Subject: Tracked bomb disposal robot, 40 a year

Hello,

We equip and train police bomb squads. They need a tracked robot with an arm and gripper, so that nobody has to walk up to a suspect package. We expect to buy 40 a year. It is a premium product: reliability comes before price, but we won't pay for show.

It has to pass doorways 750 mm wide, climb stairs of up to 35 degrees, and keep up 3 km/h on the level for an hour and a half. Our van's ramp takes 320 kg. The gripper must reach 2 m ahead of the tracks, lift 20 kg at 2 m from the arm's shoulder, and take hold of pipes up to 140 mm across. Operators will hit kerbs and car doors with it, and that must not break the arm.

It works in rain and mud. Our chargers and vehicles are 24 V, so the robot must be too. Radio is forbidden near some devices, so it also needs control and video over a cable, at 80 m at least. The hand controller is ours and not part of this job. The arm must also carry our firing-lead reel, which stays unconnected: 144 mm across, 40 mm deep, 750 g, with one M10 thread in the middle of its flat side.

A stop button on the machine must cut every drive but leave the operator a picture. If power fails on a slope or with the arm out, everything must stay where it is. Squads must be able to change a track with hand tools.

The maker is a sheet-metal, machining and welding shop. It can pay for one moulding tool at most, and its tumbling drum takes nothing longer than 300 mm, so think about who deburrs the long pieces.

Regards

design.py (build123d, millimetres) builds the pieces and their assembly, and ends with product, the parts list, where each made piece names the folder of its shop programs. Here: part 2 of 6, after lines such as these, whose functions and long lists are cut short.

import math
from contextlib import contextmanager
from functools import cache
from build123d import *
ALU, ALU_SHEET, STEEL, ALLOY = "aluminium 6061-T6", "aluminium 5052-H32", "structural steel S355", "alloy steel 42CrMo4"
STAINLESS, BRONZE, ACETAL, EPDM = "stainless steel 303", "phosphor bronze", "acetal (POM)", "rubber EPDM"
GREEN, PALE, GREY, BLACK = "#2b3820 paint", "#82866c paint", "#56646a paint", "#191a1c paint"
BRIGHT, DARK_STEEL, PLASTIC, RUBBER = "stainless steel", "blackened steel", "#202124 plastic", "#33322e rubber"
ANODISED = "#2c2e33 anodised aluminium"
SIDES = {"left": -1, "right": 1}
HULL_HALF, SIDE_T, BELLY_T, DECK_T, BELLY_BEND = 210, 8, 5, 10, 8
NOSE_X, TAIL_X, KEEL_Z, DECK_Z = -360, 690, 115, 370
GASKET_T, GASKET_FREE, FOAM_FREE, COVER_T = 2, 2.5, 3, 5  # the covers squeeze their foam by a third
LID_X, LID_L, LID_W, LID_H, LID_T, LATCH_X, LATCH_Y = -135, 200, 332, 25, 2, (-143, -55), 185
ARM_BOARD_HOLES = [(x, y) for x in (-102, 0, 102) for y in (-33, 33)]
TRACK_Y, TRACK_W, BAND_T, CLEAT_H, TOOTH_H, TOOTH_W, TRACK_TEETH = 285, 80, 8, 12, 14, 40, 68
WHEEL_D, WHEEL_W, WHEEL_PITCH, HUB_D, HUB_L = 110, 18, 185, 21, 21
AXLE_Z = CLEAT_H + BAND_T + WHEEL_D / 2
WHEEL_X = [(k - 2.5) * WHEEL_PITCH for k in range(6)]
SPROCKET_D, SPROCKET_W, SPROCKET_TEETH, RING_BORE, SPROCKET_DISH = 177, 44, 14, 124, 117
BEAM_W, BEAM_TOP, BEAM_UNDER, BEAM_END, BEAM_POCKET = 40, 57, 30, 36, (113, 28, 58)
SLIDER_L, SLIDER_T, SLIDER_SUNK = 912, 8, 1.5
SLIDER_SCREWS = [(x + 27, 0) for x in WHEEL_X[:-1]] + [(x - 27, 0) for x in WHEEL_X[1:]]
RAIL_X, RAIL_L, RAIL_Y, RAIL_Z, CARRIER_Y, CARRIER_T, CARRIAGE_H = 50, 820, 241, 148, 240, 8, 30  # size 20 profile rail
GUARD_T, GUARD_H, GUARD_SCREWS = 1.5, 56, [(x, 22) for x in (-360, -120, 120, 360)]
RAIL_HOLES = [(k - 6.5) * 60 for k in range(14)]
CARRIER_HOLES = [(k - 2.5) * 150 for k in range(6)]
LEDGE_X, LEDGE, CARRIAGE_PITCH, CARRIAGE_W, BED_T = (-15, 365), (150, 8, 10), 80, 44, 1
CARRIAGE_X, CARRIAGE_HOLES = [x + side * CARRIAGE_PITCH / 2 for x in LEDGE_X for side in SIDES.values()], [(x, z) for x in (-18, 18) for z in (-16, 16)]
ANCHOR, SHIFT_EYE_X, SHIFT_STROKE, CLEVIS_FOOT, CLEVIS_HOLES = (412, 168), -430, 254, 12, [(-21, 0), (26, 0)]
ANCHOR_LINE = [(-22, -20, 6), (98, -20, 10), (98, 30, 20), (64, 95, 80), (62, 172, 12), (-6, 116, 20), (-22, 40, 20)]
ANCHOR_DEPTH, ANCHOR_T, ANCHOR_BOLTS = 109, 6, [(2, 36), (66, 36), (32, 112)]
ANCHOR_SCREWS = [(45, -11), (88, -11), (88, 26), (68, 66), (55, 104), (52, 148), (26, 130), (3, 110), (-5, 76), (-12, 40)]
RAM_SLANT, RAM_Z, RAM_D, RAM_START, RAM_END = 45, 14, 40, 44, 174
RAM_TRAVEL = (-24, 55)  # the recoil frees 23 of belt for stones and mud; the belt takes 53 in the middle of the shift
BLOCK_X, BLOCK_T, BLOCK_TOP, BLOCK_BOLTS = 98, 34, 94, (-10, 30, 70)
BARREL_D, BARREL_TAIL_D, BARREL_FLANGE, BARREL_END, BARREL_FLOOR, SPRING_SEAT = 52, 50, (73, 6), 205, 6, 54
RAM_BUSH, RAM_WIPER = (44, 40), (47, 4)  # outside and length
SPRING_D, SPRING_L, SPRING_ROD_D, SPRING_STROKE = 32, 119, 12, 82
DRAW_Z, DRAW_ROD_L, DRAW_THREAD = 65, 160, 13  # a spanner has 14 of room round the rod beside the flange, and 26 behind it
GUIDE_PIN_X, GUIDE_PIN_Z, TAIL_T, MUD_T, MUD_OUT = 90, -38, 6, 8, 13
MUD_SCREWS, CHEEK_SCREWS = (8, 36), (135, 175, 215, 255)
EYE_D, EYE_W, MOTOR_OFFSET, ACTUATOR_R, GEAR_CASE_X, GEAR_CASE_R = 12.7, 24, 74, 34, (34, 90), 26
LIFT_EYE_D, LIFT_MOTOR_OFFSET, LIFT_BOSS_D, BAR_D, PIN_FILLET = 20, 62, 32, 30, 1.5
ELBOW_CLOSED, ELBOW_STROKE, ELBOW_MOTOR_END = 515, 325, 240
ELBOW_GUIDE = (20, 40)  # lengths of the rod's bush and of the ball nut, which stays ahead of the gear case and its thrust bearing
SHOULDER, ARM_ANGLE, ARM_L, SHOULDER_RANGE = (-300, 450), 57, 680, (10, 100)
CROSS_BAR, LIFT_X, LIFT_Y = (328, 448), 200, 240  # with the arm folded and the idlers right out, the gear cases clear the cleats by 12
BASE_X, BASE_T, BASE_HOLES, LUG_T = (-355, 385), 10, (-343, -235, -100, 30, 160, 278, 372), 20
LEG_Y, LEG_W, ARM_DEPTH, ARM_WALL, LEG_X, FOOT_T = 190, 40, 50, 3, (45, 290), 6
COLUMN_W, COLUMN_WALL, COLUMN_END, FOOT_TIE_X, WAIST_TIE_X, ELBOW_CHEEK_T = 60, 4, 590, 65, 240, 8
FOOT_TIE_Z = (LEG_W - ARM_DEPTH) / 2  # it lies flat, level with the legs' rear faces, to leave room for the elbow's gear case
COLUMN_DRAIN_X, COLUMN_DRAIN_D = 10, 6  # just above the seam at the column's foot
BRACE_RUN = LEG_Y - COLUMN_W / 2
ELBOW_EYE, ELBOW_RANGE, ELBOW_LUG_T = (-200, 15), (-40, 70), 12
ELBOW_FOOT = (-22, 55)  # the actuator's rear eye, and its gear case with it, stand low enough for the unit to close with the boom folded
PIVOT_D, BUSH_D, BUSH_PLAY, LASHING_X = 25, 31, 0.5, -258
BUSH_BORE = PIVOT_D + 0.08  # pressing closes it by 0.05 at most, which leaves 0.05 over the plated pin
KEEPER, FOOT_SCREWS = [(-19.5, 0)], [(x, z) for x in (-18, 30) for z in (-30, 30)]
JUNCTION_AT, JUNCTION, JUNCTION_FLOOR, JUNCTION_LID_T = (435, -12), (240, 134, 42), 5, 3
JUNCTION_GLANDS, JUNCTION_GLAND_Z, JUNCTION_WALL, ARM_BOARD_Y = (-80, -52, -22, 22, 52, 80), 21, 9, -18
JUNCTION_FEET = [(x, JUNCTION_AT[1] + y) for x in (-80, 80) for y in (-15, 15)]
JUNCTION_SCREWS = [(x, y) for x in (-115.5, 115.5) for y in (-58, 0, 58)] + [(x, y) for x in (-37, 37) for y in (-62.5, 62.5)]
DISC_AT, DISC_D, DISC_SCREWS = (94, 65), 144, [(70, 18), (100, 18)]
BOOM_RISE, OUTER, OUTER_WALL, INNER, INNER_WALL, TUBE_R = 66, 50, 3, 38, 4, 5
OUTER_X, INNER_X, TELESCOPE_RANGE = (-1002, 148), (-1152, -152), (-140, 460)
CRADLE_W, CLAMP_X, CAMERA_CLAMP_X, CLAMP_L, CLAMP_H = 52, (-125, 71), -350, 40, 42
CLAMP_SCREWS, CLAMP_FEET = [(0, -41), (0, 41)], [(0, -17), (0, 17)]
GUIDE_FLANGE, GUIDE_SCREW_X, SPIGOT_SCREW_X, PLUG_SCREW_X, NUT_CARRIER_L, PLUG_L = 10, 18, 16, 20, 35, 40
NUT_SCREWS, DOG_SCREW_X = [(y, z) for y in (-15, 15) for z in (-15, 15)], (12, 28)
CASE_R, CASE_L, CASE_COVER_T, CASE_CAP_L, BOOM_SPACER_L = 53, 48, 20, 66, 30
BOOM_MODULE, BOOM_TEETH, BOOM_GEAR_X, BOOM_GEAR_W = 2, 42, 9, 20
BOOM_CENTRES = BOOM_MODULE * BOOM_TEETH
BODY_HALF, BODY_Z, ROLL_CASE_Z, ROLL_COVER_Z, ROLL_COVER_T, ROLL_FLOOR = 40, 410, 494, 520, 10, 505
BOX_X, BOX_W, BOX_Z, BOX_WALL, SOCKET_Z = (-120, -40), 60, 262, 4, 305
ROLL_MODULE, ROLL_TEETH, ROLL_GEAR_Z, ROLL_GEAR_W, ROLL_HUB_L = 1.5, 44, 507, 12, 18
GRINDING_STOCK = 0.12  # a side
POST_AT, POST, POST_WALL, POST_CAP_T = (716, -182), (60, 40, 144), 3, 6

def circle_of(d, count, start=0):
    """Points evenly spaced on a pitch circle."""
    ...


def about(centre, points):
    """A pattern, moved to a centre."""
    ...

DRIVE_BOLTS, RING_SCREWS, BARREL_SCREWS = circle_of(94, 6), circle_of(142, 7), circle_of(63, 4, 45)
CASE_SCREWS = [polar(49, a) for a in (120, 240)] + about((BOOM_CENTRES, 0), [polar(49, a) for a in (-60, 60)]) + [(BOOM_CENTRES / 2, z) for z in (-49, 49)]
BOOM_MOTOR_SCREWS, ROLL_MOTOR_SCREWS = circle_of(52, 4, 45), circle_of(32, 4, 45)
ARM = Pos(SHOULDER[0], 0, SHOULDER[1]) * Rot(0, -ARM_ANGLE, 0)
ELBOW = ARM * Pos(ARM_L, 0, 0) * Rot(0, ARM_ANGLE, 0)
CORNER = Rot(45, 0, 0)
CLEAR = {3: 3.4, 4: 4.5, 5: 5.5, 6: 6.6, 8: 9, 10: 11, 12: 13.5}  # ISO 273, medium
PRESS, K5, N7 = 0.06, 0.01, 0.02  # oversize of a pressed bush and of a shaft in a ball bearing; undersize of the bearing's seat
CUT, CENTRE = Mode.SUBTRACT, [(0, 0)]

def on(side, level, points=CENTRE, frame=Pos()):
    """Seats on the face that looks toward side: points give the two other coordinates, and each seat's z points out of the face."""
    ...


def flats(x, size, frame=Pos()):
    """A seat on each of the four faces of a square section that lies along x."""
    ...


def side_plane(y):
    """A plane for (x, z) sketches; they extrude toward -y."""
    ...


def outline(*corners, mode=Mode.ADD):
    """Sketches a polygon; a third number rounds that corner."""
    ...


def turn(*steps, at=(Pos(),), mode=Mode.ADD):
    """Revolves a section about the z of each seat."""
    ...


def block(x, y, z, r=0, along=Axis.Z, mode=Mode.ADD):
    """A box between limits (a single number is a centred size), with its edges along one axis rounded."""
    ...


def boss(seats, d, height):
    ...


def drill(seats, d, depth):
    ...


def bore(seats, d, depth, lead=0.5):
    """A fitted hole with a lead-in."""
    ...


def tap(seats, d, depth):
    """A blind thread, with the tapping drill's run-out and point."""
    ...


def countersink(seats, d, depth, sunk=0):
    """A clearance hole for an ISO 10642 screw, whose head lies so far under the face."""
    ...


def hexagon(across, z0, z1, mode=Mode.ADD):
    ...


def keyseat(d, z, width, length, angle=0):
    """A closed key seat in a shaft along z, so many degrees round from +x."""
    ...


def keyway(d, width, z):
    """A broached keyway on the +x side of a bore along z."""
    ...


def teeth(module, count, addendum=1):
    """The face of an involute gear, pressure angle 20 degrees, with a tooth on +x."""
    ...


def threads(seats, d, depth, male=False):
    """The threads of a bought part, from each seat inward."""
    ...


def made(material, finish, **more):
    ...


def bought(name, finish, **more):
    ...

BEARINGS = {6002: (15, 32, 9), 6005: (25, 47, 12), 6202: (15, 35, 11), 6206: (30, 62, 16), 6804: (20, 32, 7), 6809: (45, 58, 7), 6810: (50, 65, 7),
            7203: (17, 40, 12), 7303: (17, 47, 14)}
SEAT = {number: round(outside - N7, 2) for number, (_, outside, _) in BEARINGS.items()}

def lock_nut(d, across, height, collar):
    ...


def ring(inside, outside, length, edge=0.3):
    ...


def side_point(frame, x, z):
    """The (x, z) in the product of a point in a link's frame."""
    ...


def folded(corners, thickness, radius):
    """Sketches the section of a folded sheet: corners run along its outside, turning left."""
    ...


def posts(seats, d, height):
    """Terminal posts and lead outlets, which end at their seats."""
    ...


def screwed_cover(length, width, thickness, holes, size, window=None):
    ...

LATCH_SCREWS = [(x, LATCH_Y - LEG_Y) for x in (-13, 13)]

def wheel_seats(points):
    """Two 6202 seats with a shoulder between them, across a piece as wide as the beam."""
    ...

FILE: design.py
@made(ALU, "#26272a paint")
def make_wheel_beam():
    end = WHEEL_X[-1] + BEAM_END
    with BuildPart() as beam:
        with BuildSketch(Plane.XZ):
            outline((-end, -BEAM_UNDER, BEAM_UNDER), (end, -BEAM_UNDER, BEAM_UNDER), (end, 14, 20), (end - 34, BEAM_TOP, 12), (34 - end, BEAM_TOP, 12), (-end, 14, 20))
        extrude(amount=BEAM_W / 2, both=True)
        wheel_seats([(x, 0) for x in WHEEL_X])
        tap(on("+z", BEAM_TOP, [(RAIL_X + x, 0) for x in CARRIER_HOLES] + about((SHIFT_EYE_X, 0), CLEVIS_HOLES)), 8, 20)
        tap(on("-z", -BEAM_UNDER, SLIDER_SCREWS), 5, 12)
        with Locations(*[(x + WHEEL_PITCH / 2, 0, -BEAM_UNDER) for x in WHEEL_X[:-1]]):
            block(*BEAM_POCKET[:2], (0, BEAM_POCKET[2]), 11, mode=CUT)
    return beam.part


@made("HDPE", PLASTIC)
def make_track_slider():  # bears the belt's teeth on a stair's nose; the grade is UHMW-PE
    half = SLIDER_L / 2
    with BuildPart() as slider:
        with BuildSketch(Plane.XZ):
            outline((-half, 0), (half, 0), (half - SLIDER_T, SLIDER_T), (SLIDER_T - half, SLIDER_T))
        extrude(amount=BEAM_W / 2, both=True)
        countersink(on("+z", SLIDER_T, SLIDER_SCREWS), 5, SLIDER_T, SLIDER_SUNK)
    return slider.part


CARRIER_W, CARRIER_H, RAIL_RISE = TRACK_Y + BEAM_W / 2 - CARRIER_Y, 28, RAIL_Z - AXLE_Z - BEAM_TOP


@made(ALU, BLACK)
def make_rail_carrier():
    with BuildPart() as carrier:
        with BuildSketch(Plane.YZ):
            outline((0, 0), (CARRIER_W, 0), (CARRIER_W, CARRIER_T), (CARRIER_T, CARRIER_T), (CARRIER_T, CARRIER_H), (0, CARRIER_H))
        extrude(amount=RAIL_L / 2, both=True)
        block(RAIL_L, (0, RAIL_Y - CARRIER_Y), (RAIL_RISE - 10, CARRIER_H), mode=CUT)  # the rail's seat and datum edge
        countersink(on("+z", CARRIER_T, [(x, TRACK_Y - CARRIER_Y) for x in CARRIER_HOLES]), 8, CARRIER_T)
        drill(on("-y", 0, [(x, RAIL_RISE) for x in RAIL_HOLES]), 5, CARRIER_T)
        drill(on("-y", 0, GUARD_SCREWS), 4, CARRIER_T)
    return carrier.part


@made(ALU_SHEET, GREEN)
def make_rail_guard():  # roofs the whole rail and all four carriages against the mud that the belt sheds
    with BuildPart() as guard:
        with BuildSketch(Plane.YZ):
            folded([(CARRIER_T + GUARD_T, CARRIER_T + 1), (CARRIER_T + GUARD_T, GUARD_H), (HULL_HALF + 2 - CARRIER_Y, GUARD_H)], GUARD_T, GUARD_T)
        extrude(amount=RAIL_L / 2, both=True)
        drill(on("-y", CARRIER_T, GUARD_SCREWS), CLEAR[4], GUARD_T)
        drill(on("-y", CARRIER_T, [(x, RAIL_RISE) for x in RAIL_HOLES]), 7, GUARD_T)  # room for the tips of the rail's screws
    return guard.part


@made(ALU, GREEN)
def make_carriage_ledge():  # welded along its top and ends; 12 kN of a landing make 20 MPa in the seam
    with BuildPart() as ledge:
        block(*LEDGE[:2], (0, LEDGE[2]))
    return ledge.part


@bought("steel-filled epoxy chocking resin, poured", "#6a6e70 plastic", material="epoxy resin", grams=7)
def make_carriage_bed():  # cast behind the carriage while the rail holds it in line, so that the welded side needn't be flat
    with BuildPart() as bed:
        block(60, CARRIAGE_W, (0, BED_T))
        block(60, (CARRIAGE_W / 2, CARRIAGE_W / 2 + BED_T), (0, LEDGE[1]))
        drill(on("-z", 0, CARRIAGE_HOLES), CLEAR[5], 2)
    return bed.part


@bought("closing cap for the screw holes of a size 20 rail", PLASTIC, material="PA6", grams=0.2)
def make_rail_cap():
    return dowel(9.5, 2.5)


LINEAR_GUIDE = "stainless linear guide size 20, rail 820 with four carriages, double seals and scrapers"


@bought(LINEAR_GUIDE, BRIGHT, material="stainless steel 420", grams=1810)
def make_slide_rail():
    holes = on("+z", 17.5, [(x, 0) for x in RAIL_HOLES])
    with BuildPart() as rail:
        block(RAIL_L, 20, (0, 17.5))
        with Locations((0, -10, 10), (0, 10, 10)):
            block(RAIL_L, 5, 4, mode=CUT)
        drill(holes, 6, 17.5)
        drill(holes, 9.5, 8.5)
    return rail.part


@bought(LINEAR_GUIDE, BRIGHT, material="stainless steel 420", grams=300, threads=threads(on("+z", CARRIAGE_H, CARRIAGE_HOLES), 5, 8))
def make_slide_carriage():
    with BuildPart() as carriage:
        block(77.5, CARRIAGE_W, (4.6, CARRIAGE_H))
        block(77.5, 20.1, (0, 17.55), mode=CUT)
        with Locations((0, -10, 10), (0, 10, 10)):
            block(77.5, 4.9, 3.9)
        drill(on("+z", CARRIAGE_H, CARRIAGE_HOLES), 5, 8)
    return carriage.part


@made(ALU, BLACK)
def make_rod_clevis():
    drop = ANCHOR[1] - AXLE_Z - BEAM_TOP
    with BuildPart() as clevis:
        with BuildSketch(Plane.XZ):
            outline((-31, -drop), (36, -drop), (36, CLEVIS_FOOT - drop, 6), (11, 12.5, 12), (-11, 12.5, 12), (-31, CLEVIS_FOOT - drop, 6))
        extrude(amount=BEAM_W / 2, both=True)
        block(80, EYE_W + 0.6, (CLEVIS_FOOT - drop, 16), mode=CUT)
        drill(on("+y", BEAM_W / 2), EYE_D, BEAM_W)
        drill(on("+z", CLEVIS_FOOT - drop, CLEVIS_HOLES), CLEAR[8], CLEVIS_FOOT)
    return clevis.part


def anchor_housing(side):
    """The housing on the hull's side that the shift actuator pushes against; y runs out from the hull."""
    out, inner, outer = ("-y", "+y", -ANCHOR_DEPTH) if side < 0 else ("+y", "-y", ANCHOR_DEPTH)
    eye = TRACK_Y - HULL_HALF
    with BuildPart() as housing:
        with BuildSketch(Plane.XZ):
            outline(*ANCHOR_LINE)
        extrude(amount=-outer)
        with BuildSketch(side_plane(outer)):
            outline((-2, 30, 11), (74, 30, 11), (46, 92, 40), (45, 132, 11), (11, 104, 11))
        extrude(amount=side * 70, mode=CUT)
        block(220, (0, side * 44), (-30, AXLE_Z + BEAM_TOP + GUARD_H + 2 - ANCHOR[1]), mode=CUT)
        block((-30, 20), (side * (eye - EYE_W / 2 - 0.2), side * (eye + EYE_W / 2 + 0.2)), (-30, 18), 5, mode=CUT)
        drill(on(out, outer), EYE_D, ANCHOR_DEPTH)
        drill(on(out, outer), 20.5, 3.2)
        tap(on(out, outer, ANCHOR_SCREWS), 5, 12)
        tap(on(inner, 0, ANCHOR_BOLTS), 10, 20)
    return housing.part


@made(ALU, BLACK)
def make_left_anchor_housing():
    return anchor_housing(-1)


@made(ALU, BLACK)
def make_right_anchor_housing():
    return anchor_housing(1)


@made(ALU_SHEET, BLACK)
def make_anchor_plate():
    with BuildPart() as plate:
        with BuildSketch():
            outline(*ANCHOR_LINE)
        extrude(amount=ANCHOR_T)
        drill(on("+z", ANCHOR_T, ANCHOR_SCREWS), CLEAR[5], ANCHOR_T)
    return plate.part


@made(ALU, BLACK)
def make_drive_housing():
    with BuildPart() as housing:
        turn((SEAT[6206], -7, 0.5), (76, -7, 0.5), (76, 0), (110, 0), (110, 10, 1), (76, 10), (76, 47, 1), (SEAT[6206], 47, 0.8), (SEAT[6206], 23), (55, 23), (55, 9), (SEAT[6206], 9))
        drill(on("+z", 10, DRIVE_BOLTS), CLEAR[8], 10)
    return housing.part


SPROCKET_KEY_Z, GEARBOX_KEY_Z = 73, -55


@made(ALLOY, DARK_STEEL)
def make_drive_shaft():  # z from the hull's side
    with BuildPart() as shaft:
        turn((0, -100), (24.97, -100, 1), (24.97, -12), (38, -12, 0.5), (38, -7), (30 + K5, -7), (30 + K5, 39), (29.97, 39), (29.97, 102, 1), (0, 102))
        keyseat(30, SPROCKET_KEY_Z, 8, 45)
        keyseat(25, GEARBOX_KEY_Z, 8, 45)
        tap(on("+z", 102), 10, 18)
    return shaft.part


@made(STAINLESS, BRIGHT)
def make_drive_spacer():
    return ring(30.2, 38, 14)


SPROCKET_HUB, WEAR_SLEEVE = (-36, 34), (43, 48, 10.5)  # the seal runs on the sleeve: bore, outside and length
HUB_CAP_D, HUB_CAP_T, HUB_CAP_SEAT, HUB_CAP_GROOVE = 40, 7, 28, (36.8, 1.4, 4.1)  # the cap shuts the keyway; its O-ring is squeezed by a fifth


@made(ALU, ANODISED)
def make_sprocket():
    half, root = SPROCKET_W / 2, SPROCKET_D / 2 - TOOTH_H - 2
    with BuildPart() as sprocket:
        turn((30, SPROCKET_HUB[0], 0.5), (WEAR_SLEEVE[0] - 0.05, SPROCKET_HUB[0], 0.5), (WEAR_SLEEVE[0] - 0.05, -half - 3), (RING_BORE - 0.1, -half - 3, 0.5), (RING_BORE - 0.1, -half), (SPROCKET_D, -half),
             (SPROCKET_D, half), (RING_BORE - 0.1, half), (RING_BORE - 0.1, half + 3, 0.5), (54, half + 3), (54, SPROCKET_HUB[1]),
             (HUB_CAP_D, SPROCKET_HUB[1], 1), (HUB_CAP_D, HUB_CAP_SEAT), (30, HUB_CAP_SEAT, 0.5))
        turn((54, -6), (SPROCKET_DISH, -6), (SPROCKET_DISH, half + 3), (54, half + 3), mode=CUT)
        with BuildSketch():
            with PolarLocations(0, SPROCKET_TEETH, 180 / SPROCKET_TEETH):
                outline((root, -5, 5.5), (root + 20, -15), (root + 20, 15), (root, 5, 5.5))
            with PolarLocations(43, 7):
                Circle(12.5)
        extrude(amount=half + 3, both=True, mode=CUT)
        keyway(30, 8, SPROCKET_HUB)
        tap(on("+z", half, RING_SCREWS) + on("-z", -half, RING_SCREWS), 5, 10)
    return sprocket.part


@made(ALU, "#26272a paint")
def make_sprocket_ring():
    with BuildPart() as rim:
        turn((RING_BORE, 0, 0.5), (SPROCKET_D, 0, 1), (SPROCKET_D, WHEEL_W, 2), (RING_BORE, WHEEL_W, 2))
        countersink(on("+z", WHEEL_W, RING_SCREWS), 5, WHEEL_W)
    return rim.part


@made("stainless steel 420", BRIGHT)
def make_wear_sleeve():
    return ring(*WEAR_SLEEVE, 0.8)


@made(STAINLESS, "#a09f8c metal")
def make_hub_cap():
    outside, (root, start, end) = HUB_CAP_D - 0.06, HUB_CAP_GROOVE
    with BuildPart() as cap:
        turn((CLEAR[10], 0, 0.3), (outside, 0, 0.4), (outside, start), (root, start), (root, end), (outside, end), (outside, HUB_CAP_T, 0.6), (CLEAR[10], HUB_CAP_T, 0.3))
    return cap.part


@bought("ORING 36x2", RUBBER, material="rubber NBR")
def make_hub_cap_ring():
    with BuildPart() as seal:
        Torus(19, 1)
    return seal.part


END_CAP_T = 5


@made(STAINLESS, "#a09f8c metal")
def make_end_cap():
    return ring(CLEAR[10], 36, END_CAP_T, 0.6)


TRACTION = "DC motor 24 V 1200 W (S2 15 min) 4000 rpm with hypoid gear 40:1, hollow shaft 25, spring-applied brake 4 N m, speed sensor"


def traction_leads(side):
    """The outlets of the motor's two leads, and of the cable from its brake and sensor."""
    return on("-z", -107, [(-x, side * 50) for x in (170, 110)])


def traction_motor(side):
    """z runs out from the hull's inner face; the motor lies forward, under the output."""
    worm = on("-x", 15, [(side * 50, -54)])
    with BuildPart() as motor:
        turn((45.1, 0), (112, 0), (112, -100, 6), (45.1, -100), (45.1, -90), (60, -90), (60, -20), (45.1, -20))
        turn((0, 0), (38, 0, 3), (38, 70), (104, 70), (104, 82), (100, 82), (100, 255), (88, 255), (88, 300, 5), (0, 300), at=worm)
        posts(traction_leads(side), 20, 6)
        drill(on("+z", 0, DRIVE_BOLTS), 8, 16)
    return motor.part


@bought(TRACTION + ", left", BLACK, material="cast iron", grams=12400, threads=threads(on("+z", 0, DRIVE_BOLTS), 8, 16))
def make_left_traction_motor():
    return traction_motor(-1)


@bought(TRACTION + ", right", BLACK, material="cast iron", grams=12400, threads=threads(on("+z", 0, DRIVE_BOLTS), 8, 16))
def make_right_traction_motor():
    return traction_motor(1)


def traction_output():
    with BuildPart() as output:
        turn((25, -4), (45, -4), (45, -20.05), (59.8, -20.05), (59.8, -89.95), (45, -89.95), (45, -100), (25, -100))
        keyway(25, 8, (-100, 0))
    return output.part


@bought(TRACTION + ", left", DARK_STEEL, material="steel C45", grams=1300)
def make_left_traction_output():
    return traction_output()


@bought(TRACTION + ", right", DARK_STEEL, material="steel C45", grams=1300)
def make_right_traction_output():
    return traction_output()


TAIL_FACE = BEAM_W / 2 - TAIL_T - 0.2  # the block's face under the slotted tail


@made(ALU, "#4a5038 paint")
def make_tensioner_block():
    hull = TRACK_Y - HULL_HALF
    with BuildPart() as body:
        with BuildSketch(Plane.YZ):
            outline((hull, -28), (20, -56, 8), (-TAIL_FACE, -56), (-TAIL_FACE, -17, 5.5), (-31, -17, 3), (-31, 46, 8), (-10, BLOCK_TOP), (hull, BLOCK_TOP))
        extrude(amount=BLOCK_T / 2, both=True)
        bore(on("+x", BLOCK_T / 2, [(0, RAM_Z)]) + on("-x", -BLOCK_T / 2, [(0, RAM_Z)]), BARREL_D, BLOCK_T / 2)
        tap([place for way, side in (("+x", 1), ("-x", -1)) for place in on(way, side * BLOCK_T / 2, about((0, RAM_Z), BARREL_SCREWS))], 5, 12)  # it serves either side
        drill(on("+x", BLOCK_T / 2, [(0, DRAW_Z)]), 11, BLOCK_T)
        tap(on("+y", hull, [(0, z) for z in BLOCK_BOLTS]), 10, 20)
        tap(on("-y", -TAIL_FACE, [(side * (BLOCK_X - GUIDE_PIN_X), GUIDE_PIN_Z) for side in SIDES.values()]), 8, 16)
        tap(on("+z", BLOCK_TOP, [(0, y) for y in MUD_SCREWS]), 6, 14)
    return body.part


@made(ALU, ANODISED)
def make_spring_barrel():  # z from the block's lower face
    end, (flange, flange_t) = BARREL_END - BLOCK_X - BLOCK_T / 2, BARREL_FLANGE
    wiper, floor = RAM_WIPER[1] - BLOCK_T, end - BARREL_FLOOR
    shoulder = wiper + 2 * RAM_BUSH[1]
    with BuildPart() as barrel:
        turn((RAM_WIPER[0], -BLOCK_T, 0.5), (BARREL_D - 0.06, -BLOCK_T, 0.5), (BARREL_D - 0.06, 0), (flange, 0), (flange, flange_t, 0.5), (BARREL_TAIL_D, flange_t), (BARREL_TAIL_D, end, 6),
             (CLEAR[8], end), (CLEAR[8], floor), (RAM_D + 1, floor), (RAM_D + 1, shoulder), (RAM_BUSH[0], shoulder), (RAM_BUSH[0], wiper, 0.5), (RAM_WIPER[0], wiper))
        drill(on("+z", end, [(0, -15)]), 4, BARREL_FLOOR)  # drain
        drill(on("+z", flange_t, BARREL_SCREWS), CLEAR[5], flange_t)
    return barrel.part


@bought("self-lubricating polymer plain bearing 40x44x40", "#c9b458 plastic", material=ACETAL, grams=16)
def make_ram_bush():  # 4 MPa at its edge with the ram right out
    return ring(RAM_D, RAM_BUSH[0] + PRESS, RAM_BUSH[1], 0.5)


@bought("metal-cased double-lip rod wiper 40x47x4", RUBBER, material="rubber NBR", grams=4)
def make_ram_wiper():
    with BuildPart() as wiper:
        turn((RAM_D + 2, 0), (RAM_WIPER[0], 0, 0.4), RAM_WIPER, (RAM_D - 0.3, RAM_WIPER[1]), (RAM_D - 0.3, RAM_WIPER[1] - 0.6), (RAM_D + 2, 2))
    return wiper.part


@made(STAINLESS, BRIGHT, threads=threads(on("+z", -3), 12, 15, True))
def make_tensioner_ram():
    length, floor = RAM_END - RAM_START, SPRING_SEAT - RAM_START
    with BuildPart() as ram:
        turn((0, -18), (12, -18, 1.2), (12, -3), (9.4, -3), (9.4, 0), (RAM_D - 0.08, 0, 0.5), (RAM_D - 0.08, length, 1), (33.5, length, 0.5), (33.5, floor), (0, floor))
        tap(on("+z", floor), 6, 7)
    return ram.part


# The gas keeps 1340 to 1390 N in the belt from mid to full shift and 2330 N as drawn: stairs ask 920 N, and backing, the driver limits the pull to 1090 N.
# Under a jolt the check valve shuts, and the oil holds the ram up to 2040 N of belt tension at least, against the brake's 1744 N.
# Above that the relief valve lets the ram in, for a stone or for the shift; the bleed then eases the belt back to the gas's force.
GAS_SPRING = "stainless gas-hydraulic tensioning strut 12/32, stroke 82, 2100 N extended, 2500 N compressed, with check valve, bleed of 1 mm/s and relief valve at 3400 N"


@bought(GAS_SPRING, BRIGHT, material="stainless steel 316", grams=300, threads=threads(on("+z", 0), 6, 6, True))
def make_tensioner_spring():
    with BuildPart() as cylinder:
        turn((0, -6), (6, -6, 0.6), (6, 0), (SPRING_D, 0, 1.5), (SPRING_D, SPRING_L, 1.5), (SPRING_ROD_D + 0.1, SPRING_L), (SPRING_ROD_D + 0.1, SPRING_L - 14), (28, SPRING_L - 14), (28, 5), (0, 5))
    return cylinder.part


@bought(GAS_SPRING, "chrome", material="stainless steel 316", grams=130, threads=threads(on("-z", 0), 8, 17, True))
def make_tensioner_spring_rod():  # z from the barrel's floor
    piston = -SPRING_STROKE - 16
    with BuildPart() as rod:
        turn((0, piston - 8), (27.9, piston - 8), (27.9, piston), (SPRING_ROD_D, piston), (SPRING_ROD_D, 0), (8, 0), (8, 17, 0.6), (0, 17))
    return rod.part


@bought(f"ROD M8x{DRAW_ROD_L}", BRIGHT)
def make_draw_rod():  # for a track change its nuts are spun up to the block with the hull aft; they hold the ram in, and mid shift slackens the belt by 77
    with BuildPart() as rod:
        turn((0, 0), (8, 0, 0.6), (8, -DRAW_ROD_L, 0.6), (0, -DRAW_ROD_L))
    return rod.part


@bought("ISO7040 M8", BRIGHT)
def make_tensioner_nut():
    return lock_nut(8, 13, 6.8, 9.2)


DRAW_NUT_T = 6.8


@bought("ISO4032 M8", BRIGHT)
def make_draw_nut():
    with BuildPart() as nut:
        hexagon(13, 0, DRAW_NUT_T)
        drill(on("+z", DRAW_NUT_T), 8, DRAW_NUT_T)
    return nut.part


RAM_SEAT = on("+x", RAM_START, [(0, RAM_Z)])


def idler_carrier(side):
    """The idler's bearing block, with a slotted tail on the outer side that keeps it upright."""
    first, last = (GUIDE_PIN_X + end for end in RAM_TRAVEL)
    with BuildPart() as carrier:
        with BuildSketch(Plane.XZ):
            outline((-34, -34, 33), (16, -34, 10), (RAM_START, -10, 3), (RAM_START, DRAW_Z + 9, 3), (30, DRAW_Z + 9, 6), (18, DRAW_Z - 2, 6), (8, 34, 11), (-34, 34, 33))
        extrude(amount=BEAM_W / 2, both=True)
        with BuildSketch(side_plane(side * BEAM_W / 2)):
            outline((0, -24), (0, -34), (50, GUIDE_PIN_Z - 14, 30), (last + 13, GUIDE_PIN_Z - 14, 13.5), (last + 13, GUIDE_PIN_Z + 14, 13.5))
            with Locations(((first + last) / 2, GUIDE_PIN_Z)):
                SlotCenterToCenter(last - first, 12.2, mode=CUT)
        extrude(amount=side * TAIL_T)
        fillet(carrier.edges().filter_by(Axis.Y).sort_by_distance((30, side * 16, -24))[0], 5.5)
        wheel_seats(CENTRE)
        tap(RAM_SEAT, 12, 21)
        tap(on("+x", RAM_START, [(0, DRAW_Z)]), 8, DRAW_THREAD + 1)
    return carrier.part


@made(ALU, BLACK, threads=threads(RAM_SEAT, 12, 21))
def make_left_idler_carrier():
    return idler_carrier(-1)


@made(ALU, BLACK, threads=threads(RAM_SEAT, 12, 21))
def make_right_idler_carrier():
    return idler_carrier(1)


@made(STAINLESS, "#a09f8c metal")
def make_guide_bobbin():
    with BuildPart() as bobbin:
        turn((8.4, 0), (12, 0, 0.3), (12, TAIL_T + 0.5), (30, TAIL_T + 0.5), (30, 12, 0.8), (8.4, 12))
    return bobbin.part


@made(ALU_SHEET, PALE)
def make_mud_shelf():
    hull = TRACK_Y - HULL_HALF - 1
    with BuildPart() as shelf:
        with BuildSketch():
            outline((72, -MUD_OUT), (272, -MUD_OUT), (226, hull, 4), (112, hull, 4), (72, 50, 4))
        extrude(amount=MUD_T / 2, both=True)
        drill(on("+z", MUD_T / 2, [(BLOCK_X, y) for y in MUD_SCREWS]), CLEAR[6], MUD_T)
        tap(on("-y", -MUD_OUT, [(x, 0) for x in CHEEK_SCREWS]), 4, 9)
    return shelf.part


@made(ALU_SHEET, BLACK)
def make_mud_cheek():
    with BuildPart() as cheek:
        with BuildSketch():
            outline((124, 6, 3), (272, 6, 3), (272, -14, 5), (232, -54, 5), (160, -54, 5), (124, -16, 5))
        extrude(amount=3)
        drill(on("+z", 3, [(x, 0) for x in CHEEK_SCREWS]), CLEAR[4], 3)
    return cheek.part


# ---------------------------------------------------------------- Linear actuators

def swung(frame, point, angle):
    """Where a point of a link lies when the link is turned about its y axis."""
    return side_point(frame * Rot(0, angle, 0), *point)


SHOULDER_TRAVEL = tuple(a - ARM_ANGLE for a in SHOULDER_RANGE)

ELBOW_BASE = side_point(ARM, *ELBOW_FOOT)
# Between the eyes: as drawn, closed, open
SHIFT_LENGTHS = (ANCHOR[0] - SHIFT_EYE_X, ANCHOR[0] - SHIFT_EYE_X - SHIFT_STROKE, ANCHOR[0] - SHIFT_EYE_X)
SHOULDER_LENGTHS = tuple(math.dist(CROSS_BAR, swung(ARM, (LIFT_X, 0), -a)) for a in (0, *SHOULDER_TRAVEL))
ELBOW_LENGTHS = tuple(math.dist(ELBOW_BASE, swung(ELBOW, ELBOW_EYE, a)) for a in (0, *ELBOW_RANGE))
ELBOW_UNIT_LENGTHS = (ELBOW_LENGTHS[0], ELBOW_CLOSED, ELBOW_CLOSED + ELBOW_STROKE)  # as sold; the elbow's range lies within them
ACTUATOR = "ball screw linear actuator 24 V {}, with brake, potentiometer and two end switches, IP65, stroke {:.0f}"
SHIFT_UNIT = ACTUATOR.format("160 W, 4.4 kN, 14 mm/s", SHIFT_STROKE)
SHOULDER_UNIT = ACTUATOR.format("200 W, 10 kN (15 kN peak), 13 mm/s (9 loaded), eyes 20", SHOULDER_LENGTHS[2] - SHOULDER_LENGTHS[1])
ELBOW_UNIT = ACTUATOR.format(f"240 W, 12 kN (15 kN peak), 13 mm/s (9 loaded), parallel motor, eyes {EYE_D}, {ELBOW_CLOSED} apart closed", ELBOW_STROKE)
ROD_NECK, ROD_D, GLAND_L, PISTON_L, TUBE_FOOT = 38, 28, 15, 20, 180


def actuator_lead(offset=MOTOR_OFFSET):
    return Pos(sum(GEAR_CASE_X) / 2, 0, offset + ACTUATOR_R + 6)


def actuator_eye(d, frame=Pos()):
    """The bore of an eye, chamfered to clear the fillet at its pin's root."""
    bore(on("+y", EYE_W / 2, frame=frame) + on("-y", -EYE_W / 2, frame=frame), d, EYE_W / 2, PIN_FILLET if d == LIFT_EYE_D else 0.5)


def actuator_case(lengths, motor_end, eye_turn, offset=MOTOR_OFFSET, eye=EYE_D, guide=(GLAND_L, PISTON_L)):
    """x runs from the rear eye to the rod; the motor lies toward +z."""
    (_, least, most), (gland, nut) = lengths, guide
    mouth, (back, front), lug = least - ROD_NECK, GEAR_CASE_X, max(eye, 14)
    half = [(GEAR_CASE_R, -GEAR_CASE_R, GEAR_CASE_R - 1), (GEAR_CASE_R, 8, 20), (ACTUATOR_R, offset - 20, 20), (ACTUATOR_R, offset + ACTUATOR_R, 30)]
    with BuildPart() as case:
        with BuildSketch(Plane.YZ.offset(back)):
            outline(*half, *((-y, z, r) for y, z, r in half[::-1]))
        extrude(amount=front - back)
        fillet(case.faces().sort_by(Axis.X)[0].edges(), 5)
        turn((0, front), (51, front), (51, TUBE_FOOT), (48, TUBE_FOOT), (48, mouth, 2), (0, mouth), at=on("+x", 0))
        turn((0, front), (66, front), (66, motor_end - 16), (67.5, motor_end - 16), (67.5, motor_end, 4), (0, motor_end), at=on("+x", 0, [(0, offset)]))
        boss(on("+x", motor_end, about((0, offset), circle_of(46, 2))) + on("+x", front, [(-22, 28), (22, 28)]), 8, 3)
        posts([actuator_lead(offset)], 14, 8)
        with Locations(Rot(eye_turn, 0, 0)):
            block((-lug, back + lug + 1), EYE_W, 2 * lug, lug - 0.1, Axis.Y)
        actuator_eye(eye, Rot(eye_turn, 0, 0))
        drill(on("+x", mouth), ROD_D + 0.1, gland)
        drill(on("+x", mouth - gland), 36, most - least + nut)
    return case.part


def actuator_rod(lengths, eye=EYE_D, guide=(GLAND_L, PISTON_L)):
    """The origin is the rod's eye."""
    (_, least, most), (gland, nut) = lengths, guide
    piston = most - least + ROD_NECK + gland
    with BuildPart() as rod:
        turn((0, -13), (ROD_D, -13, 5), (ROD_D, piston), (35.9, piston), (35.9, piston + nut), (0, piston + nut), at=on("-x", 0))
        for side in SIDES.values():
            block((-25, 14), (side * EYE_W / 2, side * ROD_D), ROD_D, mode=CUT)
        if eye > EYE_D:
            boss(on("+y", -EYE_W / 2), 2 * eye - 2, EYE_W)
        actuator_eye(eye)
    return rod.part


@bought(SHIFT_UNIT, BLACK, material=ALU, grams=5600)
def make_shift_actuator():
    with BuildPart() as case:
        add(actuator_case(SHIFT_LENGTHS, 266, 0))
        block((GEAR_CASE_X[1] + 1.5, TUBE_FOOT), 2 * GEAR_CASE_R, 2 * GEAR_CASE_R, 7, Axis.X)  # the tube's square foot, with its screws
        for side in SIDES.values():
            boss(on(out_of(side), side * GEAR_CASE_R, [(x, z) for x in (GEAR_CASE_X[1] + 9, TUBE_FOOT - 8) for z in (-13, 13)]), 7, 2)
    return case.part


@bought(SHIFT_UNIT, "chrome", material="stainless steel 304", grams=1100)
def make_shift_rod():
    return actuator_rod(SHIFT_LENGTHS)


@bought(SHOULDER_UNIT, BLACK, material=ALU, grams=4900)
def make_shoulder_actuator():
    return actuator_case(SHOULDER_LENGTHS, 180, 90, LIFT_MOTOR_OFFSET, LIFT_EYE_D)


@bought(SHOULDER_UNIT, "chrome", material="stainless steel 304", grams=1100)
def make_shoulder_rod():
    return actuator_rod(SHOULDER_LENGTHS, LIFT_EYE_D)


@bought(ELBOW_UNIT, BLACK, material=ALU, grams=5000)
def make_elbow_actuator():
    return actuator_case(ELBOW_UNIT_LENGTHS, ELBOW_MOTOR_END, 90, guide=ELBOW_GUIDE)


@bought(ELBOW_UNIT, "chrome", material="stainless steel 304", grams=1200)
def make_elbow_rod():
    return actuator_rod(ELBOW_UNIT_LENGTHS, guide=ELBOW_GUIDE)


def clip_end(z):
    """The end of a 1/2 inch pin from z on, grooved for a DIN 6799 clip."""
    return (EYE_D - 0.05, z), (10, z), (10, z + 1.25), (EYE_D - 0.05, z + 1.25), (EYE_D - 0.05, z + 4.5, 0.8), (0, z + 4.5)


def clevis_pin(grip):
    with BuildPart() as pin:
        turn((0, -3), (20, -3, 0.8), (20, 0), (EYE_D - 0.05, 0), *clip_end(grip))
    return pin.part


SHORT_GRIP, MIDDLE_GRIP, LONG_GRIP = BEAM_W + 0.5, CRADLE_W + 0.4, 88.4


@made(ALLOY, "zinc steel")
def make_short_clevis_pin():
    return clevis_pin(SHORT_GRIP)


@made(ALLOY, "zinc steel")
def make_middle_clevis_pin():
    return clevis_pin(MIDDLE_GRIP)


@made(ALLOY, "zinc steel")
def make_long_clevis_pin():  # 235 MPa of bending at the actuator's peak
    with BuildPart() as pin:
        turn((0, -4), (30, -4, 1), (30, 0), (LIFT_EYE_D - 0.05, 0), (LIFT_EYE_D - 0.05, LONG_GRIP, 1), (0, LONG_GRIP))
        tap(on("+z", LONG_GRIP), 10, 18)
    return pin.part


# ---------------------------------------------------------------- Arm base and lower arm

BASE_TOP, LUG_NIPPLE = DECK_Z + BASE_T, (-27, -4)


@made(STEEL, GREEN)
def make_base_rail():
    with BuildPart() as rail:
        block(BASE_X, LEG_W, (0, BASE_T))
        drill(on("+z", BASE_T, [(x, 0) for x in BASE_HOLES]), CLEAR[8], BASE_T)
        drill(on("+z", BASE_T, [(x + screw[0], 0) for x in LATCH_X for screw in LATCH_SCREWS]), 4, BASE_T)
    return rail.part


@made(STEEL, GREEN)
def make_shoulder_lug():
    drop = SHOULDER[1] - BASE_TOP
    with BuildPart() as lug:
        with BuildSketch():
            outline((-27, -drop), (40, -drop), (24, 27, 26), (-27, 27, 26))
        extrude(amount=LUG_T)
        drill(on("+z", LUG_T), BUSH_D, LUG_T)
        drill(on("-x", LUG_NIPPLE[0], [(LUG_NIPPLE[1], LUG_T / 2)]), 6, 27)  # grease way, to the gap between the bushes
    return lug.part


@made(STEEL, GREEN)
def make_cross_bar_lug():
    drop = CROSS_BAR[1] - BASE_TOP
    with BuildPart() as lug:
        with BuildSketch():
            outline((-32, -drop), (30, -drop), (26, 29, 24), (-26, 29, 24))
        extrude(amount=LUG_T)
        drill(on("+z", LUG_T), BAR_D + 0.3, LUG_T)
        drill(on("+y", 29, [(0, LUG_T / 2)]), 8, 29)
    return lug.part


@made(STEEL, "#5c6446 paint")
def make_lashing_eye():
    with BuildPart() as eye:
        with BuildSketch():
            outline((-22, -22), (22, -22), (15, 16, 15), (-15, 16, 15))
            Circle(8.5, mode=CUT)
        extrude(amount=8)
    return eye.part


BAR_SHOULDER, BAR_END = LIFT_Y - EYE_W / 2 - 0.2, LIFT_Y + EYE_W / 2 + 0.2


@made(ALLOY, "#4a5038 paint")
def make_cross_bar():  # at the actuators' peak: 235 MPa at the stubs' roots, 280 at the lugs
    half = [(BAR_D, BAR_SHOULDER, 1), (LIFT_EYE_D - 0.05, BAR_SHOULDER), (LIFT_EYE_D - 0.05, BAR_END, 1), (0, BAR_END)]
    with BuildPart() as bar:
        turn(*half, *((d, -z, *edge) for d, z, *edge in half[::-1]))
        fillet(bar.edges().filter_by(GeomType.CIRCLE).filter_by(lambda e: e.radius < LIFT_EYE_D / 2 and abs(e.arc_center.Z) < BAR_SHOULDER + 1), PIN_FILLET)
        tap(on("+z", BAR_END) + on("-z", -BAR_END), 10, 18)
    return bar.part


def flanged_bush(length, flange):
    with BuildPart() as bush:
        turn((BUSH_BORE, -length, 0.4), (BUSH_D + PRESS, -length, 0.6), (BUSH_D + PRESS, 0), (40, 0), (40, flange, 0.5), (BUSH_BORE, flange, 0.6))
    return bush.part


@made(BRONZE, "bronze")
def make_shoulder_bush():
    return flanged_bush(LUG_T / 2 - 0.5, (LEG_W - LUG_T) / 2 - BUSH_PLAY)


@made(BRONZE, "bronze")
def make_elbow_bush():
    return flanged_bush(20, (COLUMN_W - CRADLE_W) / 2 - BUSH_PLAY)


def pivot_pin(grip):
    """A screw through the head keeps the pin from turning in the arm."""
    with BuildPart() as pin:
        turn((0, -4), (50, -4, 1), (50, 0), (PIVOT_D - 0.04, 0), (PIVOT_D - 0.04, grip, 1), (0, grip))
        drill(on("-z", -4, KEEPER), CLEAR[5], 4)
        tap(on("+z", grip), 10, 18)
    return pin.part


@made(ALLOY, "zinc steel")
def make_shoulder_pin():
    return pivot_pin(LEG_W + 2 * FOOT_T)


@made(ALLOY, "zinc steel")
def make_elbow_pin():
    return pivot_pin(COLUMN_W + 2 * ELBOW_CHEEK_T)


def box_tube(width, height, wall, length, start=0, end=0, bevel=0):
    """A length of box section along x; start and end are mitres across y, bevel slants the end across z."""
    with BuildPart() as tube:
        with BuildSketch(Plane.YZ.offset(-width)):
            RectangleRounded(width, height, TUBE_R)
            RectangleRounded(width - 2 * wall, height - 2 * wall, TUBE_R - wall, mode=CUT)
        extrude(amount=length + 2 * width)
        split(bisect_by=Plane((0, 0, 0), z_dir=(1, -math.tan(math.radians(start)), 0)))
        split(bisect_by=Plane((length, 0, 0), z_dir=(-1, math.tan(math.radians(end)), math.tan(math.radians(bevel)))))
    return tube.part


# Width, height, wall, length and cuts of each box section
LEG_CUT = (LEG_W, ARM_DEPTH, ARM_WALL, LEG_X[1] - LEG_X[0], 0, -22.5)
BRACE_CUT = (LEG_W, ARM_DEPTH, ARM_WALL, BRACE_RUN * math.sqrt(2), 22.5, -45)
FOOT_TIE_CUT = (LEG_W, ARM_DEPTH, ARM_WALL, 2 * (LEG_Y - FOOT_T) - LEG_W)
WAIST_TIE_CUT = (LEG_W, ARM_DEPTH, ARM_WALL, 2 * LEG_Y - LEG_W)
COLUMN_CUT = (COLUMN_W, ARM_DEPTH, COLUMN_WALL, COLUMN_END - WAIST_TIE_X - LEG_W / 2, 0, 0, -45)
OUTER_CUT = (OUTER, OUTER, OUTER_WALL, OUTER_X[1] - OUTER_X[0])
INNER_CUT = (INNER, INNER, INNER_WALL, INNER_X[1] - INNER_X[0])
MOTOR_BOX_CUT = (BOX_W, BOX_X[1] - BOX_X[0], BOX_WALL, ROLL_CASE_Z - BOX_Z)
POST_CUT = (POST[1], POST[0], POST_WALL, POST[2])


@made(STEEL, BLACK)
def make_arm_leg():
    with BuildPart() as leg:
        add(box_tube(*LEG_CUT))
        drill(on("+y", LEG_W / 2, [(LIFT_X - LEG_X[0], 0)]), LIFT_BOSS_D, LEG_W)
    return leg.part


def vented(cut):
    """A box section that welding shuts at both ends, with its vent."""
    with BuildPart() as tube:
        add(box_tube(*cut))
        drill(on("-z", -ARM_DEPTH / 2, [(cut[3] / 2, 0)]), 3.5, ARM_WALL)
    return tube.part


@made(STEEL, BLACK)
def make_arm_brace():
    return vented(BRACE_CUT)


@made(STEEL, BLACK)
def make_foot_tie():
    return vented(FOOT_TIE_CUT)


@made(STEEL, BLACK)
def make_waist_tie():
    return vented(WAIST_TIE_CUT)


@made(STEEL, BLACK)
def make_arm_column():
    start = WAIST_TIE_X + LEG_W / 2
    with BuildPart() as column:
        add(box_tube(*COLUMN_CUT))
        drill(on("-z", -ARM_DEPTH / 2, [(JUNCTION_AT[0] - start + x, JUNCTION_AT[1] - y) for x, y in JUNCTION_FEET]), 4, COLUMN_WALL)
        drill(on("-z", -ARM_DEPTH / 2, [(COLUMN_DRAIN_X, 0)]), COLUMN_DRAIN_D, COLUMN_WALL)  # lets out the rain that enters the open top
    return column.part


@made(STEEL, BLACK)
def make_foot_plate():
    with BuildPart() as plate:
        with BuildSketch():
            outline((-32, -42, 12), (55, -42, 10), (115, -18, 5), (115, 18, 5), (75, 42, 10), (-32, 42, 5))
        extrude(amount=FOOT_T)
        drill(on("+z", FOOT_T), PIVOT_D, FOOT_T)
        drill(on("+z", FOOT_T, KEEPER), 5, FOOT_T)
        drill(on("+z", FOOT_T, FOOT_SCREWS), 6, FOOT_T)  # for accessories; screws shut the outer ones
    return plate.part


LIFT_BOSS_L, ELBOW_FORK = 64, EYE_W / 2 + 1.5
LUG_EYE_R, LUG_PRONG, LUG_PLAY = 19, (40, 10), 0.4  # the elbow lug's prongs: length and height


@made(STEEL, BLACK)
def make_lift_boss():  # reamed after welding
    return ring(LIFT_EYE_D, LIFT_BOSS_D - 0.2, LIFT_BOSS_L, 0.5)


@made(STEEL, BLACK)
def make_elbow_lug():
    """Reaches round under the actuator's gear case, forks over the foot tie, and is welded to three of its faces."""
    root, middle, half = FOOT_TIE_X - ARM_DEPTH / 2 - ELBOW_FOOT[0], FOOT_TIE_Z - ELBOW_FOOT[1], LEG_W / 2
    tip, front, back = root + LUG_PRONG[0], middle + half + LUG_PRONG[1], middle - half - LUG_PRONG[1]
    with BuildPart() as lug:
        with BuildSketch():
            outline((tip, front, 3), (20, front, 18), (LUG_EYE_R, LUG_EYE_R, 17), (-LUG_EYE_R, LUG_EYE_R, 17), (-LUG_EYE_R, front - 8, 30), (45, back, 30), (tip, back, 3))
            with Locations((root + ARM_DEPTH / 2, middle)):
                RectangleRounded(ARM_DEPTH, LEG_W + LUG_PLAY, TUBE_R - 0.5, mode=CUT)
        extrude(amount=ELBOW_LUG_T)
        drill(on("+z", ELBOW_LUG_T), EYE_D, ELBOW_LUG_T)
    return lug.part


@made(STEEL, "#5c6446 paint")
def make_elbow_cheek():
    with BuildPart() as cheek:
        with BuildSketch():
            outline((-165, -18, 5), (28, -29, 26), (28, 29, 26), (-165, 18, 5))
        extrude(amount=ELBOW_CHEEK_T)
        drill(on("+z", ELBOW_CHEEK_T), PIVOT_D, ELBOW_CHEEK_T)
        drill(on("+z", ELBOW_CHEEK_T, KEEPER), 5, ELBOW_CHEEK_T)
    return cheek.part


JUNCTION_ROOM = (JUNCTION[0] - 2 * JUNCTION_WALL, JUNCTION[1] - 2 * JUNCTION_WALL)


@made(ALU, BLACK)
def make_junction_box():
    length, width, depth = JUNCTION
    with BuildPart() as box:
        block(length, width, (0, depth), 6)
        block(*JUNCTION_ROOM, (JUNCTION_FLOOR, depth), 7, mode=CUT)
        drill(on("+y", width / 2, [(x, JUNCTION_GLAND_Z) for x in JUNCTION_GLANDS]), 16, JUNCTION_WALL)
        drill(on("-y", -width / 2, DISC_SCREWS), 4, JUNCTION_WALL)
        drill(on("-z", 0, JUNCTION_FEET), CLEAR[4], JUNCTION_FLOOR)
        drill(on("-z", 0, about((0, ARM_BOARD_Y), ARM_BOARD_HOLES)), 3, JUNCTION_FLOOR)
        tap(on("+z", depth, JUNCTION_SCREWS), 4, 9)
    return box.part


@made(ALU_SHEET, BLACK)
def make_junction_lid():
    return screwed_cover(*JUNCTION[:2], JUNCTION_LID_T, JUNCTION_SCREWS, 4)


@made("foam", RUBBER)
def make_junction_gasket():  # closed-cell EPDM
    return screwed_cover(*JUNCTION[:2], FOAM_FREE, JUNCTION_SCREWS, 4, JUNCTION_ROOM)


@made(ALU_SHEET, BLACK)
def make_lead_reel_bracket():
    with BuildPart() as bracket:
        with BuildSketch():
            outline((56, 6, 5), (118, 6, 5), (112, 83, 16), (76, 83, 16))
        extrude(amount=6)
        drill(on("+z", 6, DISC_SCREWS), CLEAR[4], 6)
        drill(on("+z", 6, [DISC_AT]), CLEAR[10], 6)
    return bracket.part


@bought("spring cable reel with 15 m of firing lead", PLASTIC, material="PA6", grams=750, threads=threads(on("-z", 0), 10, 18))
def make_lead_reel():  # stowed and unconnected: the disruptor is a kit with its own control unit
    with BuildPart() as reel:
        turn((0, 0), (36, 0), (36, 6), (DISC_D - 20, 6), (DISC_D - 14, 2), (DISC_D, 2, 1.5), (DISC_D, 8), (DISC_D - 10, 10), (DISC_D - 10, 32), (DISC_D, 34), (DISC_D, 40, 1.5), (0, 40))
        drill(on("-z", 0), 10, 18)
    return reel.part


# ---------------------------------------------------------------- Boom

CRADLE_TOP, CRADLE_BOTTOM, CRADLE_NOSE, CRADLE_KEEL = BOOM_RISE - CLAMP_H, -8, ELBOW_EYE[1] + 16, -26


@made(ALU, BLACK)
def make_boom_cradle():
    with BuildPart() as cradle:
        with BuildSketch(Plane.XZ):
            outline((-176, CRADLE_TOP, 11), (-188, CRADLE_NOSE, 11), (-212, CRADLE_NOSE, 11), (-240, CRADLE_TOP, 1), (-240, 18, 1), (-208, CRADLE_BOTTOM, 10),
                    (-40, CRADLE_BOTTOM, 20), (-18, CRADLE_KEEL, 20), (18, CRADLE_KEEL, 20), (40, CRADLE_BOTTOM, 20),
                    (100, CRADLE_BOTTOM, 10), (116, 10, 1), (116, CRADLE_TOP, 1))
        extrude(amount=CRADLE_W / 2, both=True)
        block((-260, ELBOW_EYE[0] + 44), ROD_D + 0.6, 80, 7, mode=CUT)
        bore(on("+y", CRADLE_W / 2) + on("-y", -CRADLE_W / 2), BUSH_D, CRADLE_W / 2)
        drill(on("+y", CRADLE_W / 2, [ELBOW_EYE]), EYE_D, CRADLE_W)
        drill(on("-z", CRADLE_KEEL), 6, -CRADLE_KEEL)  # grease way, to the gap between the bushes
        for x in CLAMP_X:
            feet = on("-z", CRADLE_BOTTOM, about((x, 0), CLAMP_FEET))
            drill(feet, CLEAR[8], CRADLE_TOP - CRADLE_BOTTOM)
            drill(feet, 14, 8)
    return cradle.part


def clamp_half(shoulder):
    """Half a boom clamp, with a V for the tube's corner; the halves stand 2 apart, so that the screws squeeze."""
    vee = OUTER / math.sqrt(2)
    with BuildPart() as half:
        with BuildSketch(Plane.YZ):
            outline((-47, 1), (1 - vee, 1), (0, vee, TUBE_R - 0.5), (vee - 1, 1), (47, 1), *shoulder, *((-y, *rest) for y, *rest in shoulder[::-1]))
        extrude(amount=CLAMP_L / 2, both=True)
    return half.part


@made(ALU, BLACK)
def make_clamp_saddle():
    with BuildPart() as saddle:
        add(clamp_half([(47, 26, 4), (30, CLAMP_H)]))
        tap(on("-z", 1, CLAMP_SCREWS), 6, 14)
        tap(on("+z", CLAMP_H, CLAMP_FEET), 8, 13)
    return saddle.part


CLAMP_EAR = 18


@made(ALU, BLACK)
def make_clamp_cap():
    with BuildPart() as cap:
        add(clamp_half([(47, CLAMP_EAR), (32, CLAMP_EAR, 5), (14, 46, 6)]))
        drill(on("+z", CLAMP_EAR, CLAMP_SCREWS), CLEAR[6], CLAMP_EAR)
    return cap.part


@bought("adjustable clamping lever M6x30", PLASTIC, material="zinc", grams=45, threads=threads(on("+z", 0), 6, 30, True))
def make_clamp_lever():
    with BuildPart() as lever:
        turn((0, -30), (6, -30, 0.6), (6, 0), (11, 0), (11, 6), (14, 8), (14, 30, 2), (0, 30))
        with BuildSketch(Plane.XZ):
            outline((0, 18), (60, 35, 2), (60, 41, 2), (0, 28))
        extrude(amount=4, both=True)
    return lever.part


@made(STEEL, "#2c2e33 paint")
def make_outer_boom():  # yields at 2100 N m; the payload bends the extended boom down by 22
    with BuildPart() as tube:
        add(box_tube(*OUTER_CUT))
        drill(flats(GUIDE_SCREW_X, OUTER), 3, OUTER_WALL)
        drill(flats(OUTER_CUT[3] - SPIGOT_SCREW_X, OUTER), CLEAR[6], OUTER_WALL)
    return tube.part


@made(STEEL, "#2c2e33 paint")
def make_inner_boom():
    with BuildPart() as tube:
        add(box_tube(*INNER_CUT))
        countersink(flats(PLUG_SCREW_X, INNER), 5, INNER_WALL)
        for x in DOG_SCREW_X:
            drill(flats(INNER_CUT[3] - x, INNER), 4, INNER_WALL)
    return tube.part


OUTER_PLUG, INNER_PLUG = OUTER - 2 * OUTER_WALL - 0.5, INNER - 2 * INNER_WALL - 0.3


@made(ACETAL, "#b4b6b8 plastic")
def make_boom_guide():
    with BuildPart() as guide:
        block((-GUIDE_FLANGE, 0), OUTER, OUTER, TUBE_R, Axis.X)
        block((0, 28), OUTER_PLUG + 0.1, OUTER_PLUG + 0.1, 3, Axis.X)
        block(80, INNER + 0.6, INNER + 0.6, TUBE_R, Axis.X, CUT)
        drill(flats(GUIDE_SCREW_X, OUTER), 3.2, 7)
    return guide.part


@made(ACETAL, "white plastic")
def make_nut_carrier():  # the inner tube's rear guide
    with BuildPart() as carrier:
        block((0, NUT_CARRIER_L), OUTER_PLUG, OUTER_PLUG, 3, Axis.X)
        block((-PLUG_L, 0), INNER_PLUG, INNER_PLUG, 3, Axis.X)
        drill(on("+x", NUT_CARRIER_L), 20.5, NUT_CARRIER_L + PLUG_L)
        drill(on("+x", NUT_CARRIER_L), 28.2, 31)
        tap(on("+x", NUT_CARRIER_L, NUT_SCREWS), 4, 14)
        for x in DOG_SCREW_X:
            drill(flats(-x, INNER_PLUG), 4.2, 8)
    return carrier.part


LEAD_SCREW = "trapezoidal lead screw Tr20x4 with machined ends and bronze flange nut"
SCREW_TIP = INNER_X[1] - PLUG_L - TELESCOPE_RANGE[1] - OUTER_X[1]


@bought(LEAD_SCREW, "steel", material="steel C45", grams=1750, threads=threads(on("+z", 86), 12, 19, True) + threads(on("-z", SCREW_TIP), 8, 16))
def make_lead_screw():
    with BuildPart() as screw:
        turn((0, SCREW_TIP), (20, SCREW_TIP, 1), (20, -30), (15, -30), (15, 67), (12, 67), (12, 86, 1), (0, 86))
        keyseat(15, BOOM_GEAR_X + BOOM_GEAR_W / 2, 5, 16)
        drill(on("-z", SCREW_TIP), 8, 16)
    return screw.part


@bought(LEAD_SCREW, "bronze", material=BRONZE, grams=170)
def make_lead_nut():
    with BuildPart() as nut:
        block((0, 8), 40, 40, 4, Axis.X)
        boss(on("-x", 0), 28, 30)
        drill(on("+x", 8), 20.1, 38)
        drill(on("+x", 8, NUT_SCREWS), CLEAR[4], 8)
    return nut.part


@made(BRONZE, "bronze")
def make_stop_collar():  # steadies the screw's tip in the inner tube
    return ring(8.2, INNER - 2 * INNER_WALL - 0.6, 8, 0.6)


def case_outline(radius):
    with Locations((BOOM_CENTRES / 2, 0)):
        SlotCenterToCenter(BOOM_CENTRES, 2 * radius)


CASE_FLOOR, FLOATING_SEAT, END_FLOAT = 8, BEARINGS[6002][1] + 0.02, 1  # the lead screw's front bearing slides in its seat; the rear one takes the thrust both ways


@made(ALU, "#2c2e33 paint")
def make_boom_gear_case():
    with BuildPart() as case:
        with BuildSketch(Plane.YZ):
            case_outline(CASE_R)
        extrude(amount=CASE_L)
        with BuildSketch(Plane.YZ.offset(CASE_FLOOR)):
            case_outline(CASE_R - 8)
        extrude(amount=CASE_L, mode=CUT)
        with Locations(CORNER):
            block((-30, 0), OUTER_PLUG + 0.1, OUTER_PLUG + 0.1, 3, Axis.X)
        drill(on("-x", -30), 27, 30 + CASE_FLOOR)
        bore(on("-x", -30), FLOATING_SEAT, BEARINGS[6002][2] + END_FLOAT)
        drill(flats(-SPIGOT_SCREW_X, OUTER_PLUG + 0.1, CORNER), 6, 12)
        drill(on("-x", 0, [(BOOM_CENTRES, 0)]), 32, CASE_FLOOR)
        tap(on("+x", CASE_L, CASE_SCREWS), 4, 12)
        countersink(on("+x", CASE_FLOOR, about((BOOM_CENTRES, 0), BOOM_MOTOR_SCREWS)), 5, CASE_FLOOR)
    return case.part


CAP_BOSS, CAP_BOSS_L, CAP_D, CAP_SCREW_X = 64, 12, 76, 6
RETAINER_T, RETAINER_SCREWS = 5, circle_of(48, 4, 45)


@made(ALU, "#2c2e33 paint")
def make_boom_gear_cover():
    top = CASE_COVER_T + CAP_BOSS_L
    with BuildPart() as cover:
        with BuildSketch(Plane.YZ):
            case_outline(CASE_R)
        extrude(amount=CASE_COVER_T)
        with BuildSketch(Plane.YZ):
            case_outline(CASE_R - 8.05)
        extrude(amount=-3)
        boss(on("+x", CASE_COVER_T), CAP_BOSS - 0.1, CAP_BOSS_L)
        drill(on("+x", top), 27, top + 3)
        bore(on("+x", top), SEAT[6002], CAP_BOSS_L + BEARINGS[6002][2])
        tap(on("+x", top, RETAINER_SCREWS), 4, 9)
        drill(on("+x", CASE_COVER_T, CASE_SCREWS), CLEAR[4], CASE_COVER_T)
        tap(on("+z", CAP_BOSS / 2, [(CASE_COVER_T + CAP_SCREW_X, 0)]) + on("-z", -CAP_BOSS / 2, [(CASE_COVER_T + CAP_SCREW_X, 0)]), 4, 8)
    return cover.part


RETAINER_SPIGOT = CAP_BOSS_L + 0.2  # it meets the bearing's outer ring before its flange meets the cover


@made(STAINLESS, BRIGHT)
def make_bearing_retainer():
    spigot, top = BEARINGS[6002][1] - 0.1, RETAINER_SPIGOT + RETAINER_T
    with BuildPart() as retainer:
        turn((27, 0, 0.3), (spigot, 0, 0.5), (spigot, RETAINER_SPIGOT), (58, RETAINER_SPIGOT), (58, top, 0.5), (27, top, 0.5))
        drill(on("+z", top, RETAINER_SCREWS), CLEAR[4], RETAINER_T)
    return retainer.part


@made(ALU, "#2c2e33 paint")
def make_boom_end_cap():
    with BuildPart() as cap:
        turn((CAP_BOSS, 0, 0.5), (CAP_D, 0), (CAP_D, CASE_CAP_L, 2), (0, CASE_CAP_L), (0, CASE_CAP_L - 6), (CAP_BOSS, CASE_CAP_L - 6))
        drill(on("+y", CAP_D / 2, [(0, CAP_SCREW_X)]), CLEAR[4], CAP_D)
    return cap.part


def spur_gear(module, count, width, hole, key, hub=0, journal=None):
    with BuildPart() as gear:
        extrude(teeth(module, count), width, dir=(0, 0, 1))
        if hub:
            d, length = journal
            run_out = d + 2 * GRINDING_STOCK
            turn((0, -hub), (d, -hub, 0.5), (d, length - hub), (run_out, length - hub), (run_out, 0), (0, 0))
        bore(on("+z", width) + on("-z", -hub), hole, (width + hub) / 2)
        keyway(hole, key, (-hub, width))
    return gear.part


# Module, teeth, width, bore and key of each spur gear
BOOM_GEAR = (BOOM_MODULE, BOOM_TEETH, BOOM_GEAR_W, 15, 5)
ROLL_GEAR_KEY = (6, 10)  # width and length
ROLL_GEAR = (ROLL_MODULE, ROLL_TEETH, ROLL_GEAR_W, 47, ROLL_GEAR_KEY[0])
